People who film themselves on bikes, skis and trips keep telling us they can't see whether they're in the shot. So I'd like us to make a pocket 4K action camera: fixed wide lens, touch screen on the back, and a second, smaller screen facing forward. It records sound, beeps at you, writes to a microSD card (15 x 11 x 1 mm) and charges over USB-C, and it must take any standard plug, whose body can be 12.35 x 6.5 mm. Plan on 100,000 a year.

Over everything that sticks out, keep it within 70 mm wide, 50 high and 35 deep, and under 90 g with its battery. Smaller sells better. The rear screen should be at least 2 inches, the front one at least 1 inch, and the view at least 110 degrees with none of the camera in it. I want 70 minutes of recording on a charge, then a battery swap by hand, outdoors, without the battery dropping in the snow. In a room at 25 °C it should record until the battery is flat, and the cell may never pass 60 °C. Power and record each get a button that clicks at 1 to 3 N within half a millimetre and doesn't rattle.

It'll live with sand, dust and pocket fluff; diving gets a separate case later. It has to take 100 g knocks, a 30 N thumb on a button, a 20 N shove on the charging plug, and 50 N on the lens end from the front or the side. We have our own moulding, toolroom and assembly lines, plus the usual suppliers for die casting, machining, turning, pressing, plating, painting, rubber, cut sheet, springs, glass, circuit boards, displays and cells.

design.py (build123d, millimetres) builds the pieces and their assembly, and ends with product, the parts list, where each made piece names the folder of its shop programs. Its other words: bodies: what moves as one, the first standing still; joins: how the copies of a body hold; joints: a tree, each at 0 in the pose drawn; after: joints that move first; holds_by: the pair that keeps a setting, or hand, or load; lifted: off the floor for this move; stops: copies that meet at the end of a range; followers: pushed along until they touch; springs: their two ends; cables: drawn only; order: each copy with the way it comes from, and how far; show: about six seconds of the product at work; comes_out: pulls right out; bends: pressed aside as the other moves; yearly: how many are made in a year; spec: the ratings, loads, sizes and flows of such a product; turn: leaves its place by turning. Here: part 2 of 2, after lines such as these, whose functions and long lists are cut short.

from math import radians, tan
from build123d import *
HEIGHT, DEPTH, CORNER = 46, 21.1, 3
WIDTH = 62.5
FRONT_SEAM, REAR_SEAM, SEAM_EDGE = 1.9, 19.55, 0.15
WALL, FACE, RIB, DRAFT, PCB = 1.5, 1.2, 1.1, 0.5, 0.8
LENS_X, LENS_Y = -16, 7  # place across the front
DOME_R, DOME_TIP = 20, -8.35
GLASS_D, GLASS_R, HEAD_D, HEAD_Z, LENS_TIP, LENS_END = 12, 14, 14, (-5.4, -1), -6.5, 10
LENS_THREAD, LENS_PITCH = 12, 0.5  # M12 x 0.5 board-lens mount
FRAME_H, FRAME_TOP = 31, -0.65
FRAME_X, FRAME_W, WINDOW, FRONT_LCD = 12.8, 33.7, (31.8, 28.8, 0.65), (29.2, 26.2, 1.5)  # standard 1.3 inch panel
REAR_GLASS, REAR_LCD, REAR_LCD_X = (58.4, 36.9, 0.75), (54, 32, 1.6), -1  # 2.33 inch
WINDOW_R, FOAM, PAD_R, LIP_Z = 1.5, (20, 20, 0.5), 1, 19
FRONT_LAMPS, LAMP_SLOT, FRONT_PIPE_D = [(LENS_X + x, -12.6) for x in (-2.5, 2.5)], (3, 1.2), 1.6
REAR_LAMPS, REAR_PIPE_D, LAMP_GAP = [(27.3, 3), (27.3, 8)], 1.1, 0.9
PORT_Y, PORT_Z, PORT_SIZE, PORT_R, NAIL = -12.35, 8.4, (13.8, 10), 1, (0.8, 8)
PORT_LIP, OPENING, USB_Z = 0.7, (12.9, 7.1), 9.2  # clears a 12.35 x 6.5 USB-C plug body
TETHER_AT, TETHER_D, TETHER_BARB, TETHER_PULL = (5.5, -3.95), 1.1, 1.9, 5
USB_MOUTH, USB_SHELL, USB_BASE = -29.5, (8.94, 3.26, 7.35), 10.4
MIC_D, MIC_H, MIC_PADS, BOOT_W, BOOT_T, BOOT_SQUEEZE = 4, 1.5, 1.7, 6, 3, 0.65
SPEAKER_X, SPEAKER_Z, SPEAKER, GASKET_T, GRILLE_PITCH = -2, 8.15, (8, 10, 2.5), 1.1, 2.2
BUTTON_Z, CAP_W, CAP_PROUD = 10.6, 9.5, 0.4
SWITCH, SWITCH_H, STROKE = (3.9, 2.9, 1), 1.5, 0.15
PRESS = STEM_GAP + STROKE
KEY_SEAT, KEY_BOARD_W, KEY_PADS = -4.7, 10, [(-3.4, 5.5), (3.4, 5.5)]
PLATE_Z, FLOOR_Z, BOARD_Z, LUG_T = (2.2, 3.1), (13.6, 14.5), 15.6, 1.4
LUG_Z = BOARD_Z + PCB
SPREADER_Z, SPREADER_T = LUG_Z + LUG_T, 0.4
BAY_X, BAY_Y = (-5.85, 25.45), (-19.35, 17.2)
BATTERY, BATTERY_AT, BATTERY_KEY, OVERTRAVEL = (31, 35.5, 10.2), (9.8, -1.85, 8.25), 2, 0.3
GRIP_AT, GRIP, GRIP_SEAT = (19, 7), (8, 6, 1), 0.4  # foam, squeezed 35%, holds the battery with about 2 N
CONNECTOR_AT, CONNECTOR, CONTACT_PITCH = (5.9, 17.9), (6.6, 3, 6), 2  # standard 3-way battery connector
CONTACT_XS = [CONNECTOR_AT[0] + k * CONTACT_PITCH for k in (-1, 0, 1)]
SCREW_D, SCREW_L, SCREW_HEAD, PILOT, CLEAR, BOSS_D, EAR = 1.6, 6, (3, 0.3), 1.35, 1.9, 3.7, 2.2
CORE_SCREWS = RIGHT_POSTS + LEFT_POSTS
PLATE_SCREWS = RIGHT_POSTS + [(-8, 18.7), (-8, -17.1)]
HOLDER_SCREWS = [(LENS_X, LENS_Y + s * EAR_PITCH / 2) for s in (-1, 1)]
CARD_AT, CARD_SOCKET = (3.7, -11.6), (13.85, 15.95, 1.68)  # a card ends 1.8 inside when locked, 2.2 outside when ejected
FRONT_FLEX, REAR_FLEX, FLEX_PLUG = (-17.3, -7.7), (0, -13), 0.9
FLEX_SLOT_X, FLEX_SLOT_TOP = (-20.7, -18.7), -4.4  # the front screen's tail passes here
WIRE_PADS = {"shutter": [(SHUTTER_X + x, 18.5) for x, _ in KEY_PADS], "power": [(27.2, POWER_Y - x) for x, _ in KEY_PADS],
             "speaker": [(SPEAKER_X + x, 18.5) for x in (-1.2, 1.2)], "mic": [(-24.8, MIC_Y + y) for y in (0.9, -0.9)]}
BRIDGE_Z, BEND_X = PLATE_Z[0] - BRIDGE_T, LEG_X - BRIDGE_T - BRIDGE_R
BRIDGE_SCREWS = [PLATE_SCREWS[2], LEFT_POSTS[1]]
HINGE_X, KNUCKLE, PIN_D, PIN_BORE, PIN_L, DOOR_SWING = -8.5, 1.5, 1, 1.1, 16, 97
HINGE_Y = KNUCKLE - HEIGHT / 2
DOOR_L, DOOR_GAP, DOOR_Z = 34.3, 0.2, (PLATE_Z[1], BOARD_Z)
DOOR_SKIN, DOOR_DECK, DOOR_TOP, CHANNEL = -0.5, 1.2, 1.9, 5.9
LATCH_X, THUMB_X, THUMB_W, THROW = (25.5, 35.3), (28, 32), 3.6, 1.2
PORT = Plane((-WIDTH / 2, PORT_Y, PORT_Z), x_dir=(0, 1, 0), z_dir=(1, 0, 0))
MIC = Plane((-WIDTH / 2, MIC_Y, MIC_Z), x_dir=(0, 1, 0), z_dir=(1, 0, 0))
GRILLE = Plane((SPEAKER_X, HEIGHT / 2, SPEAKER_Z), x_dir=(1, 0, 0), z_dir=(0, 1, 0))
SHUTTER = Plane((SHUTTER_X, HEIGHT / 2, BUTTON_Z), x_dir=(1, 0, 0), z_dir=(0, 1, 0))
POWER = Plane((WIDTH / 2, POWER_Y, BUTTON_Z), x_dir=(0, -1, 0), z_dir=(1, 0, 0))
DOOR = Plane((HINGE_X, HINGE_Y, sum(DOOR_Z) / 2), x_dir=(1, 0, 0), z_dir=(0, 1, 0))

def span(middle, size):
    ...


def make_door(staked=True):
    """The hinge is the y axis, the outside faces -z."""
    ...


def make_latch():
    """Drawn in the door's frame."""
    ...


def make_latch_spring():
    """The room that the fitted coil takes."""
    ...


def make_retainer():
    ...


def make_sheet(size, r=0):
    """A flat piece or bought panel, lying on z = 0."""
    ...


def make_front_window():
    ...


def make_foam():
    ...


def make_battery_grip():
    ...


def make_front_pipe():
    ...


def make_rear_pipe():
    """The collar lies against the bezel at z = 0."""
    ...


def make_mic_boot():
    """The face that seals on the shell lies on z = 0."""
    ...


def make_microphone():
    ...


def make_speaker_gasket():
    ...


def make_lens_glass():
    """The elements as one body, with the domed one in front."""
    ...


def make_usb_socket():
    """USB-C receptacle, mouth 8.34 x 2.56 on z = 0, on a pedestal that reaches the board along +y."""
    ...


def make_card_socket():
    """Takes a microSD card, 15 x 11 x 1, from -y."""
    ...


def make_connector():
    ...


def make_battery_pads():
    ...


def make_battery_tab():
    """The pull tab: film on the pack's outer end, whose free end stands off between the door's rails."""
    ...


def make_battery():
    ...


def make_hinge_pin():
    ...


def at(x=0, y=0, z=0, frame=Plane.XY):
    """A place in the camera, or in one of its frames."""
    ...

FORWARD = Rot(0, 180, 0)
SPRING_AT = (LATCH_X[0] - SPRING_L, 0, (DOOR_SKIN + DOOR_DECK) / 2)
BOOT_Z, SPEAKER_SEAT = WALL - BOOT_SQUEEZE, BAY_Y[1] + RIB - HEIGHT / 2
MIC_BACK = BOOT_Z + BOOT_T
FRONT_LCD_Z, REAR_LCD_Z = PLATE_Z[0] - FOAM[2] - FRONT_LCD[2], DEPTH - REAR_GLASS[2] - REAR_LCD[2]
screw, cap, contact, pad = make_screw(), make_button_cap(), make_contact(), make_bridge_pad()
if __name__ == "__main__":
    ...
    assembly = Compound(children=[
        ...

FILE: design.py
        at(LENS_X, LENS_Y) * make_lens_glass(),  # Lens glass-1
        at(0, USB_Z - PORT_Z, USB_MOUTH + WIDTH / 2, PORT) * make_usb_socket(),  # USB socket-1
        at(*CARD_AT, BOARD_Z) * FORWARD * make_card_socket(),  # Card socket-1
        at(*CONNECTOR_AT, BOARD_Z) * FORWARD * make_connector(),  # Battery connector-1

        *[at(x, CONNECTOR_AT[1], BOARD_Z) * FORWARD * contact for x in CONTACT_XS],  # Battery contact
        at(*GRIP_AT, FLOOR_Z[0] + GRIP_SEAT) * FORWARD * make_battery_grip(),  # Battery grip-1
        at(*BATTERY_AT) * make_battery(),  # Battery-1
        at(*BATTERY_AT) * make_battery_pads(),  # Battery terminals-1
        at(*BATTERY_AT) * make_battery_tab(),  # Battery tab-1
        at(frame=DOOR) * make_door(),  # Battery door-1
        at(frame=DOOR) * make_latch(),  # Latch-1
        at(*SPRING_AT, DOOR) * Rot(0, 90, 0) * make_latch_spring(),  # Latch spring-1
        at(z=DOOR_DECK, frame=DOOR) * make_retainer(),  # Latch retainer-1
        at(HINGE_X, HINGE_Y, FRONT_SEAM + 0.05) * make_hinge_pin(),  # Hinge pin-1
        at(FRAME_X, 0, FRAME_TOP) * make_front_window(),  # Front window-1
        at(FRAME_X, 0, FRONT_LCD_Z) * make_sheet(FRONT_LCD),  # Front display-1
        at(z=DEPTH - REAR_GLASS[2]) * make_sheet(REAR_GLASS, 1.5),  # Touch glass-1
        at(REAR_LCD_X, 0, REAR_LCD_Z) * make_sheet(REAR_LCD),  # Rear display-1
        at(FRAME_X, 0, FRONT_LCD_Z + FRONT_LCD[2]) * make_foam(),  # Foam pad-1
        *[at(*lamp) * make_front_pipe() for lamp in FRONT_LAMPS],  # Front light pipe
        *[at(*lamp, LIP_Z) * make_rear_pipe() for lamp in REAR_LAMPS],  # Rear light pipe
        at(z=BOOT_Z, frame=MIC) * make_mic_boot(),  # Microphone boot-1
        at(z=MIC_BACK - MIC_H, frame=MIC) * make_microphone(),  # Microphone-1
        at(z=SPEAKER_SEAT, frame=GRILLE) * make_sheet(SPEAKER, 1),  # Speaker-1
        at(z=SPEAKER_SEAT + SPEAKER[2], frame=GRILLE) * make_speaker_gasket(),  # Speaker gasket-1
        *[at(*p, SPREADER_Z + SPREADER_T) * screw for p in CORE_SCREWS],  # Screw
        *[at(*p, PLATE_Z[0]) * FORWARD * screw for p in PLATE_SCREWS if p not in BRIDGE_SCREWS],  # Screw
        *[at(*p, BRIDGE_Z) * FORWARD * screw for p in BRIDGE_SCREWS],  # Screw
        *[at(*p, LUG_Z) * screw for p in HOLDER_SCREWS],  # Screw
    ])


def point(*place):
    return [round(v, 3) for v in at(*place).position]


def made(name, material, finish, **more):
    return {name: {"folder": name.lower().replace(" ", "_"), "material": material, "finish": finish, **more}}


def bought(name, sold_as, material, finish, grams, **more):
    return {name: {"bought": sold_as, "material": material, "finish": finish, "grams": grams, **more}}


def copies(name, *numbers):
    return [f"{name}-{n}" for n in numbers]


def lead(start, way, pad, colour):
    """A wire from a part to its pad on the front of the main board, without its slack."""
    return {"d": 0.5, "finish": f"{colour} plastic", "through": [["body", start, way], ["body", point(*pad, BOARD_Z), BACK]]}


def flex(*through):
    """One edge of a screen's flex tail, without the fold that lets it be plugged in."""
    return {"d": 0.4, "finish": "#c8781e plastic", "through": [["body", *place] for place in through]}


BACK, FRONT, TOP, BELOW, LEFT, RIGHT = [1, 0, 0], [-1, 0, 0], [0, 0, 1], [0, 0, -1], [0, -1, 0], [0, 1, 0]
GREY, BLACK, ANODISED = "#353535 plastic", "black plastic", "#2c2c2c anodised"
LENS = "M12 wide-angle camera lens, 3.08 mm f/1.6, 127 degrees"
PACK = "lithium-ion battery pack 3.8 V 1050 mAh with protection board and thermistor"
KEY = "tactile switch 3.9 x 2.9 x 1.5, surface mount, 1.6 N"
TOUCH = "2.33 inch IPS touch display with bonded cover glass and flex tail, 3.3 V 0.25 W, backlight 3 LEDs in series 20 mA"
CONTACTS = "battery connector, 3 ways, 2 mm pitch, right angle, surface mount with hold-down tabs, gold on nickel, 2 A, preloaded, stroke 1.2, 1 N a contact"
SOUNDER = "micro speaker 10 x 8 x 2.5, 8 ohm 0.5 W, with foam gasket"
BATTERY_PARTS = ["Battery-1", "Battery terminals-1", "Battery tab-1"]
SOCKETS = ["USB socket-1", "Card socket-1", "Battery connector-1", *copies("Battery contact", 1, 2, 3)]

product = {
    "name": "Dual-screen action camera",
    "yearly": 100000,
    "pieces": {
        **made("Shell", "PC-ABS", GREY),
        **made("Front cover", "PC-ABS", GREY),
        **made("Rear bezel", "PC-ABS", GREY),
        **made("Lens ring", "aluminium 6061-T6", ANODISED),
        **made("Port cover", "TPU", GREY),
        **made("Button cap", "PC-ABS", BLACK),
        **made("Button backing", "rubber EPDM", "black rubber"),
        **made("Chassis", "PC-ABS", BLACK),
        **made("Inner plate", "PC-ABS", BLACK),
        **made("Lens holder", "PBT-GF30", BLACK),
        **made("Battery door", "PC-ABS", GREY, set=True),
        **made("Latch", "acetal (POM)", BLACK),
        **made("Latch spring", "stainless steel 304", "stainless steel"),
        **made("Latch retainer", "stainless steel 304", "stainless steel"),
        **made("Battery grip", "foam", "black foam"),
        **made("Main board", "FR4", "green"),
        **made("Switch board", "FR4", "green"),
        **made("Heat spreader", "aluminium 1050-H14", "aluminium"),
        **made("Heat bridge", "aluminium 1050-H14", "aluminium"),
        **made("Bridge pad", "silicone", "light blue rubber"),
        **made("Thermal pad", "silicone", "light blue rubber"),
        **made("Foam pad", "foam", "black foam"),
        **made("Front window", "PC", "clear"),
        **made("Front light pipe", "PC", "clear"),
        **made("Rear light pipe", "PC", "clear"),
        **made("Microphone boot", "silicone", "black rubber"),
        **bought("Lens barrel", LENS, "aluminium", ANODISED, 2.5, threads=[
            {"male": True, "d": LENS_THREAD, "pitch": LENS_PITCH, "from": [0, 0, LENS_END], "to": [0, 0, 1]}]),
        **bought("Lens glass", LENS, "glass", "dark grey glass", 3),
        **bought("Cover glass", "coated glass dome 18 x 1, radius 20", "glass", "clear", 0.6),
        **bought("Infrared filter", "infrared cut filter glass 10.5 x 10.5 x 0.3", "glass", "clear", 0.1),
        **bought("Image sensor", "12 MP CMOS image sensor, LGA, 0.45 W", "ceramic", "dark blue plastic", 0.3),
        **bought("Processor", "4K camera processor with stacked memory, QFN-88, 1.6 W", "epoxy", BLACK, 0.3),
        **bought("USB socket", "USB-C receptacle, 16 pins, raised, centre height 6.4", "stainless steel", "stainless steel", 1.2),
        **bought("Card socket", "microSD push-push socket", "stainless steel", "stainless steel", 0.5),
        **bought("Switch body", KEY, "pa6", BLACK, 0.03),
        **bought("Switch plunger", KEY, "pom", "grey plastic", 0.005),
        **bought("Battery", PACK, "PC", BLACK, 27),
        **bought("Battery terminals", PACK, "brass", "gold", 0.03),
        **bought("Battery tab", PACK, "PET", BLACK, 0.02),
        **bought("Battery connector", CONTACTS, "pa6", BLACK, 0.15),
        **bought("Battery contact", CONTACTS, "phosphor bronze", "gold", 0.012, flexible=True),
        **bought("Front display", "1.3 inch IPS display with flex tail, 3.3 V 0.1 W, backlight 2 LEDs in series 15 mA", "glass", BLACK, 2.5),
        **bought("Rear display", TOUCH, "glass", BLACK, 7),
        **bought("Touch glass", TOUCH, "glass", "black glass", 4),
        **bought("Microphone", "cloth-faced electret microphone, 4 mm, 2 V 0.5 mA", "aluminium", "black", 0.05),
        **bought("Speaker", SOUNDER, "steel", "steel", 0.7),
        **bought("Speaker gasket", SOUNDER, "foam", "black foam", 0.01),
        **bought("Screw", "thread-forming wafer-head screw 1.6 x 6, head 3 x 0.3, cross recess", "steel", "blackened steel", 0.1, threads=[
            {"male": True, "d": SCREW_D, "pitch": -0.5, "from": [0, 0, 0], "to": [0, 0, -SCREW_L]}]),
        "Hinge pin": {"bought": "ISO2338 1x16"},
    },
    "bodies": {
        "body": ["Shell-1"],
        "shutter": ["Button cap-1"],
        "power": ["Button cap-2"],
        "shutter plunger": ["Switch plunger-1"],
        "power plunger": ["Switch plunger-2"],
        "port cover": ["Port cover-1"],
        "door": ["Battery door-1", "Latch retainer-1", "Latch spring-1"],
        "latch": ["Latch-1"],
        "battery": BATTERY_PARTS,
    },

    "joins": [  # pads, backings and speaker are self-adhesive, and count as glued
        ["Front cover-1", "Shell-1", "snap"], ["Rear bezel-1", "Shell-1", "snap"],
        ["Lens ring-1", "Front cover-1", "glue"], ["Front window-1", "Front cover-1", "glue"], ["Cover glass-1", "Lens ring-1", "glue"],
        ["Touch glass-1", "Rear bezel-1", "glue"], ["Foam pad-1", "Front display-1", "glue"], ["Foam pad-1", "Inner plate-1", "glue"],
        ["Infrared filter-1", "Lens holder-1", "glue"], ["Lens barrel-1", "Lens holder-1", "glue"], ["Speaker-1", "Chassis-1", "glue"],
        ["Thermal pad-1", "Heat spreader-1", "glue"], ["Microphone-1", "Microphone boot-1", "press"], ["Battery door-1", "Latch retainer-1", "stake"],
        *[[f"{pipe}-{n}", holder, "glue"] for pipe, holder in (("Front light pipe", "Front cover-1"), ("Rear light pipe", "Rear bezel-1")) for n in (1, 2)],
        *[[backing, "Shell-1", "glue"] for backing in copies("Button backing", 1, 2)], ["Battery grip-1", "Chassis-1", "glue"], ["Battery tab-1", "Battery-1", "glue"],
        *[[pad, "Heat bridge-1", "glue"] for pad in copies("Bridge pad", 1, 2, 3)],
        *[[f"Switch body-{n}", f"Switch board-{n}", "solder"] for n in (1, 2)],
        *[[part, "Main board-1", "solder"] for part in ["Processor-1", "Image sensor-1", *SOCKETS]],
    ],

    "joints": [
        *[{"name": name, "type": "slide", "on": "body", "moves": name, "at": point(0, 0, 0, frame), "axis": way, "range": [0, travel]}
          for key, frame, way in (("shutter", SHUTTER, BELOW), ("power", POWER, LEFT)) for name, travel in ((key, PRESS), (f"{key} plunger", STROKE))],
        # the soft tether bends as well as it slides and turns
        {"name": "port", "type": "turn-slide", "on": "body", "moves": "port cover", "at": point(*TETHER_AT, 0, PORT), "axis": LEFT,
         "range": {"slide": [0, TETHER_PULL], "turn": [0, 360]}, "after": {"port.slide": TETHER_PULL}, "holds_by": ["Port cover-1", "Shell-1"]},
        {"name": "door", "type": "hinge", "on": "body", "moves": "door", "at": point(0, 0, 0, DOOR), "axis": FRONT, "range": [0, DOOR_SWING],
         "after": {"latch": THROW}, "holds_by": ["Latch-1", "Shell-1"], "lifted": True},
        {"name": "latch", "type": "slide", "on": "door", "moves": "latch", "at": point(THUMB_X[0], 0, 0, DOOR), "axis": LEFT, "range": [0, THROW]},
        # the battery also goes OVERTRAVEL further in, against its contacts, to the ribs
        {"name": "battery", "type": "slide", "on": "body", "moves": "battery", "at": point(*BATTERY_AT), "axis": BELOW, "range": [0, 40],
         "after": {"latch": THROW, "door": DOOR_SWING}, "holds_by": ["Battery-1", "Battery door-1"], "comes_out": True, "lifted": True},
    ],
    "followers": [{"joint": f"{name} plunger", "between": [f"Switch plunger-{n}", f"Button cap-{n}"], "toward": -1} for n, name in ((1, "shutter"), (2, "power"))],
    "bends": [[f"Button backing-{n}", f"Button cap-{n}"] for n in (1, 2)],
    "stops": [
        {"joint": "door", "at": 0, "between": ["Battery door-1", "Chassis-1"]},  # met 0.25 past flush, so that the bolt can shoot
        {"joint": "door", "at": DOOR_SWING, "between": ["Battery door-1", "Shell-1"]},
        *[{"joint": "latch", "at": end, "between": ["Latch-1", "Battery door-1"]} for end in (0, THROW)],
    ],
    "springs": [{"copy": "Latch spring-1", "from": ["door", point(*SPRING_AT, DOOR)], "to": ["latch", point(LATCH_X[0], *SPRING_AT[1:], DOOR)]}],
    "cables": [
        *[lead(point(*pad, KEY_SEAT + PCB, frame), BACK, end, colour) for name, frame in (("shutter", SHUTTER), ("power", POWER))
          for pad, end, colour in zip(KEY_PADS, WIRE_PADS[name], ("red", "black"))],
        *[lead(point(x, BAY_Y[1] + RIB + 0.8, SPEAKER_Z + SPEAKER[1] / 2), BACK, (x, y), colour) for (x, y), colour in zip(WIRE_PADS["speaker"], ("red", "black"))],
        *[lead(point(x, 0, MIC_BACK + 0.2, MIC), RIGHT, end, colour) for x, end, colour in zip((MIC_PADS / 2, -MIC_PADS / 2), WIRE_PADS["mic"], ("red", "black"))],
        *[flex((point(FRAME_X - FRONT_LCD[0] / 2, y, BRIDGE_Z - 0.2), LEFT), (point(FLEX_SLOT_X[1], y, BRIDGE_Z - 0.2), LEFT), (point(sum(FLEX_SLOT_X) / 2, y, PLATE_Z[1]), BACK),
               (point(sum(FLEX_SLOT_X) / 2, y, FLOOR_Z[0]), BACK), (point(FRONT_FLEX[0], y, BOARD_Z - FLEX_PLUG / 2), RIGHT)) for y in span(FRONT_FLEX[1], 4)],
        *[flex((point(REAR_FLEX[0] + x, REAR_FLEX[1] - 2, REAR_LCD_Z), FRONT), (point(REAR_FLEX[0] + x, REAR_FLEX[1], LUG_Z + FLEX_PLUG), FRONT)) for x in (-3.5, 3.5)],
    ],
    "order": [
        {"put": ["Shell-1"]},
        *[{"put": [piece], "path": [[0, 0, -3], [-20, 0, 0]]} for piece in ("Button cap-1", "Button backing-1")],
        *[{"put": [piece], "path": [[0, -3, 0], [-20, 0, 0]]} for piece in ("Button cap-2", "Button backing-2")],
        {"group": "core", "steps": [  # the leads are soldered, and the front screen is plugged in, before the frame closes on the board
            {"group": "board", "steps": [
                {"put": ["Main board-1"]},
                {"put": ["Processor-1"], "from": BACK, "travel": 5},
                {"put": ["Image sensor-1", *SOCKETS], "from": FRONT, "travel": 12},
                {"group": "holder", "steps": [{"put": ["Lens holder-1"]}, {"put": ["Infrared filter-1"], "from": BACK, "travel": 5}]},
                {"put": ["@holder"], "from": FRONT, "travel": 15},
                {"put": copies("Screw", 10, 11), "from": BACK, "travel": 10},
                {"put": ["Lens barrel-1", "Lens glass-1"], "from": FRONT, "travel": 12}]},  # screwed in to focus through a master cover glass, then glued
            {"put": ["@board"]},
            {"group": "frame", "steps": [
                {"put": ["Chassis-1"]},
                {"put": ["Battery grip-1"], "from": FRONT, "travel": 15},
                {"group": "shutter key", "steps": [{"put": ["Switch board-1"]}, {"put": ["Switch body-1", "Switch plunger-1"], "from": TOP, "travel": 5}]},
                {"put": ["@shutter key"], "from": FRONT, "travel": 15},
                {"group": "power key", "steps": [{"put": ["Switch board-2"]}, {"put": ["Switch body-2", "Switch plunger-2"], "from": RIGHT, "travel": 5}]},
                {"put": ["@power key"], "from": FRONT, "travel": 15},
                {"put": ["Speaker-1", "Speaker gasket-1"], "from": TOP, "travel": 5},
                {"put": ["Inner plate-1"], "from": FRONT, "travel": 15},
                {"group": "bridge", "steps": [
                    {"put": ["Heat bridge-1"]},
                    {"put": ["Bridge pad-1"], "from": BACK, "travel": 5},
                    {"put": copies("Bridge pad", 2, 3), "from": FRONT, "travel": 5}]},
                {"put": ["@bridge"], "from": FRONT, "travel": 16},
                {"put": copies("Screw", 5, 6, 7, 8, 9), "from": FRONT, "travel": 10},
                {"put": ["Foam pad-1"], "from": FRONT, "travel": 5},
                {"put": ["Front display-1"], "from": FRONT, "travel": 5},
                {"group": "microphone", "steps": [{"put": ["Microphone boot-1"]}, {"put": ["Microphone-1"], "from": RIGHT, "travel": 5}]},
                {"put": ["@microphone"], "from": BACK, "travel": 12}]},
            {"put": ["@frame"], "from": FRONT, "travel": 30}]},
        {"put": ["@core"], "from": FRONT, "travel": 32},
        {"group": "spreader", "steps": [{"put": ["Heat spreader-1"]}, {"put": ["Thermal pad-1"], "from": FRONT, "travel": 5}]},
        {"put": ["@spreader"], "from": BACK, "travel": 8},
        {"put": copies("Screw", 1, 2, 3, 4), "from": BACK, "travel": 10},
        {"group": "back", "steps": [
            {"put": ["Rear bezel-1"]},
            {"put": copies("Rear light pipe", 1, 2), "from": FRONT, "travel": 10},
            {"put": ["Touch glass-1", "Rear display-1"], "from": BACK, "travel": 5}]},
        {"put": ["@back"], "from": BACK, "travel": 10},
        {"put": BATTERY_PARTS, "from": BELOW, "travel": 41},  # goes in last, through the open door
        {"group": "door", "steps": [
            {"put": ["Battery door-1"]},
            {"put": ["Latch-1"], "from": TOP, "travel": 5},
            {"put": ["Latch spring-1"], "from": TOP, "travel": 5},
            {"put": ["Latch retainer-1"], "from": TOP, "travel": 5}]},
        {"put": ["@door"], "turn": {"at": point(DOOR_L, 0, 0.1, DOOR), "axis": BACK, "angle": 7}, "path": [[0, -1.5, -0.2], [0, 0, -6]]},
        {"put": ["Hinge pin-1"], "from": FRONT, "travel": 28},
        {"put": ["Port cover-1"], "from": LEFT, "travel": 12},  # its barb is drawn in by the tail with tweezers, through the notch in the inner plate
        {"group": "front", "steps": [
            {"put": ["Front cover-1"]},
            {"put": ["Lens ring-1", "Front window-1"], "from": FRONT, "travel": 5},
            {"put": ["Cover glass-1"], "from": FRONT, "travel": 5},
            {"put": copies("Front light pipe", 1, 2), "from": BACK, "travel": 10}]},
        {"put": ["@front"], "from": FRONT, "travel": 20},
    ],
    "spec": {"size": [WIDTH + CAP_PROUD, HEIGHT + CAP_PROUD, DEPTH - DOME_TIP], "grams": 87, "volts": 3.8, "watts": 3.4, "run_hours": 1.17,
             "loads": [{"on": "Switch board-1", "newtons": 30, "way": BELOW}, {"on": "Switch board-2", "newtons": 30, "way": LEFT},
                       {"on": "USB socket-1", "newtons": 20, "way": RIGHT}, {"on": "Lens ring-1", "newtons": 50, "way": BELOW},
                       {"on": "Cover glass-1", "newtons": 50, "way": BACK}, {"on": "Battery door-1", "newtons": 26, "way": BELOW}]},  # the battery in a knock of 100 g
    "show": [
        {"move": {"power": PRESS}, "seconds": 0.3}, {"light": True, "move": {"power": 0}, "seconds": 0.3},
        {"move": {"shutter": PRESS}, "seconds": 0.3}, {"move": {"shutter": 0}, "seconds": 0.3},
        {"move": {"port.slide": TETHER_PULL}, "seconds": 0.7}, {"move": {"port.turn": 180}, "seconds": 1},
        {"light": False, "move": {"latch": THROW}, "seconds": 0.4}, {"move": {"door": DOOR_SWING}, "seconds": 1.2},
        {"move": {"battery": 22}, "seconds": 1.5},
    ],
}
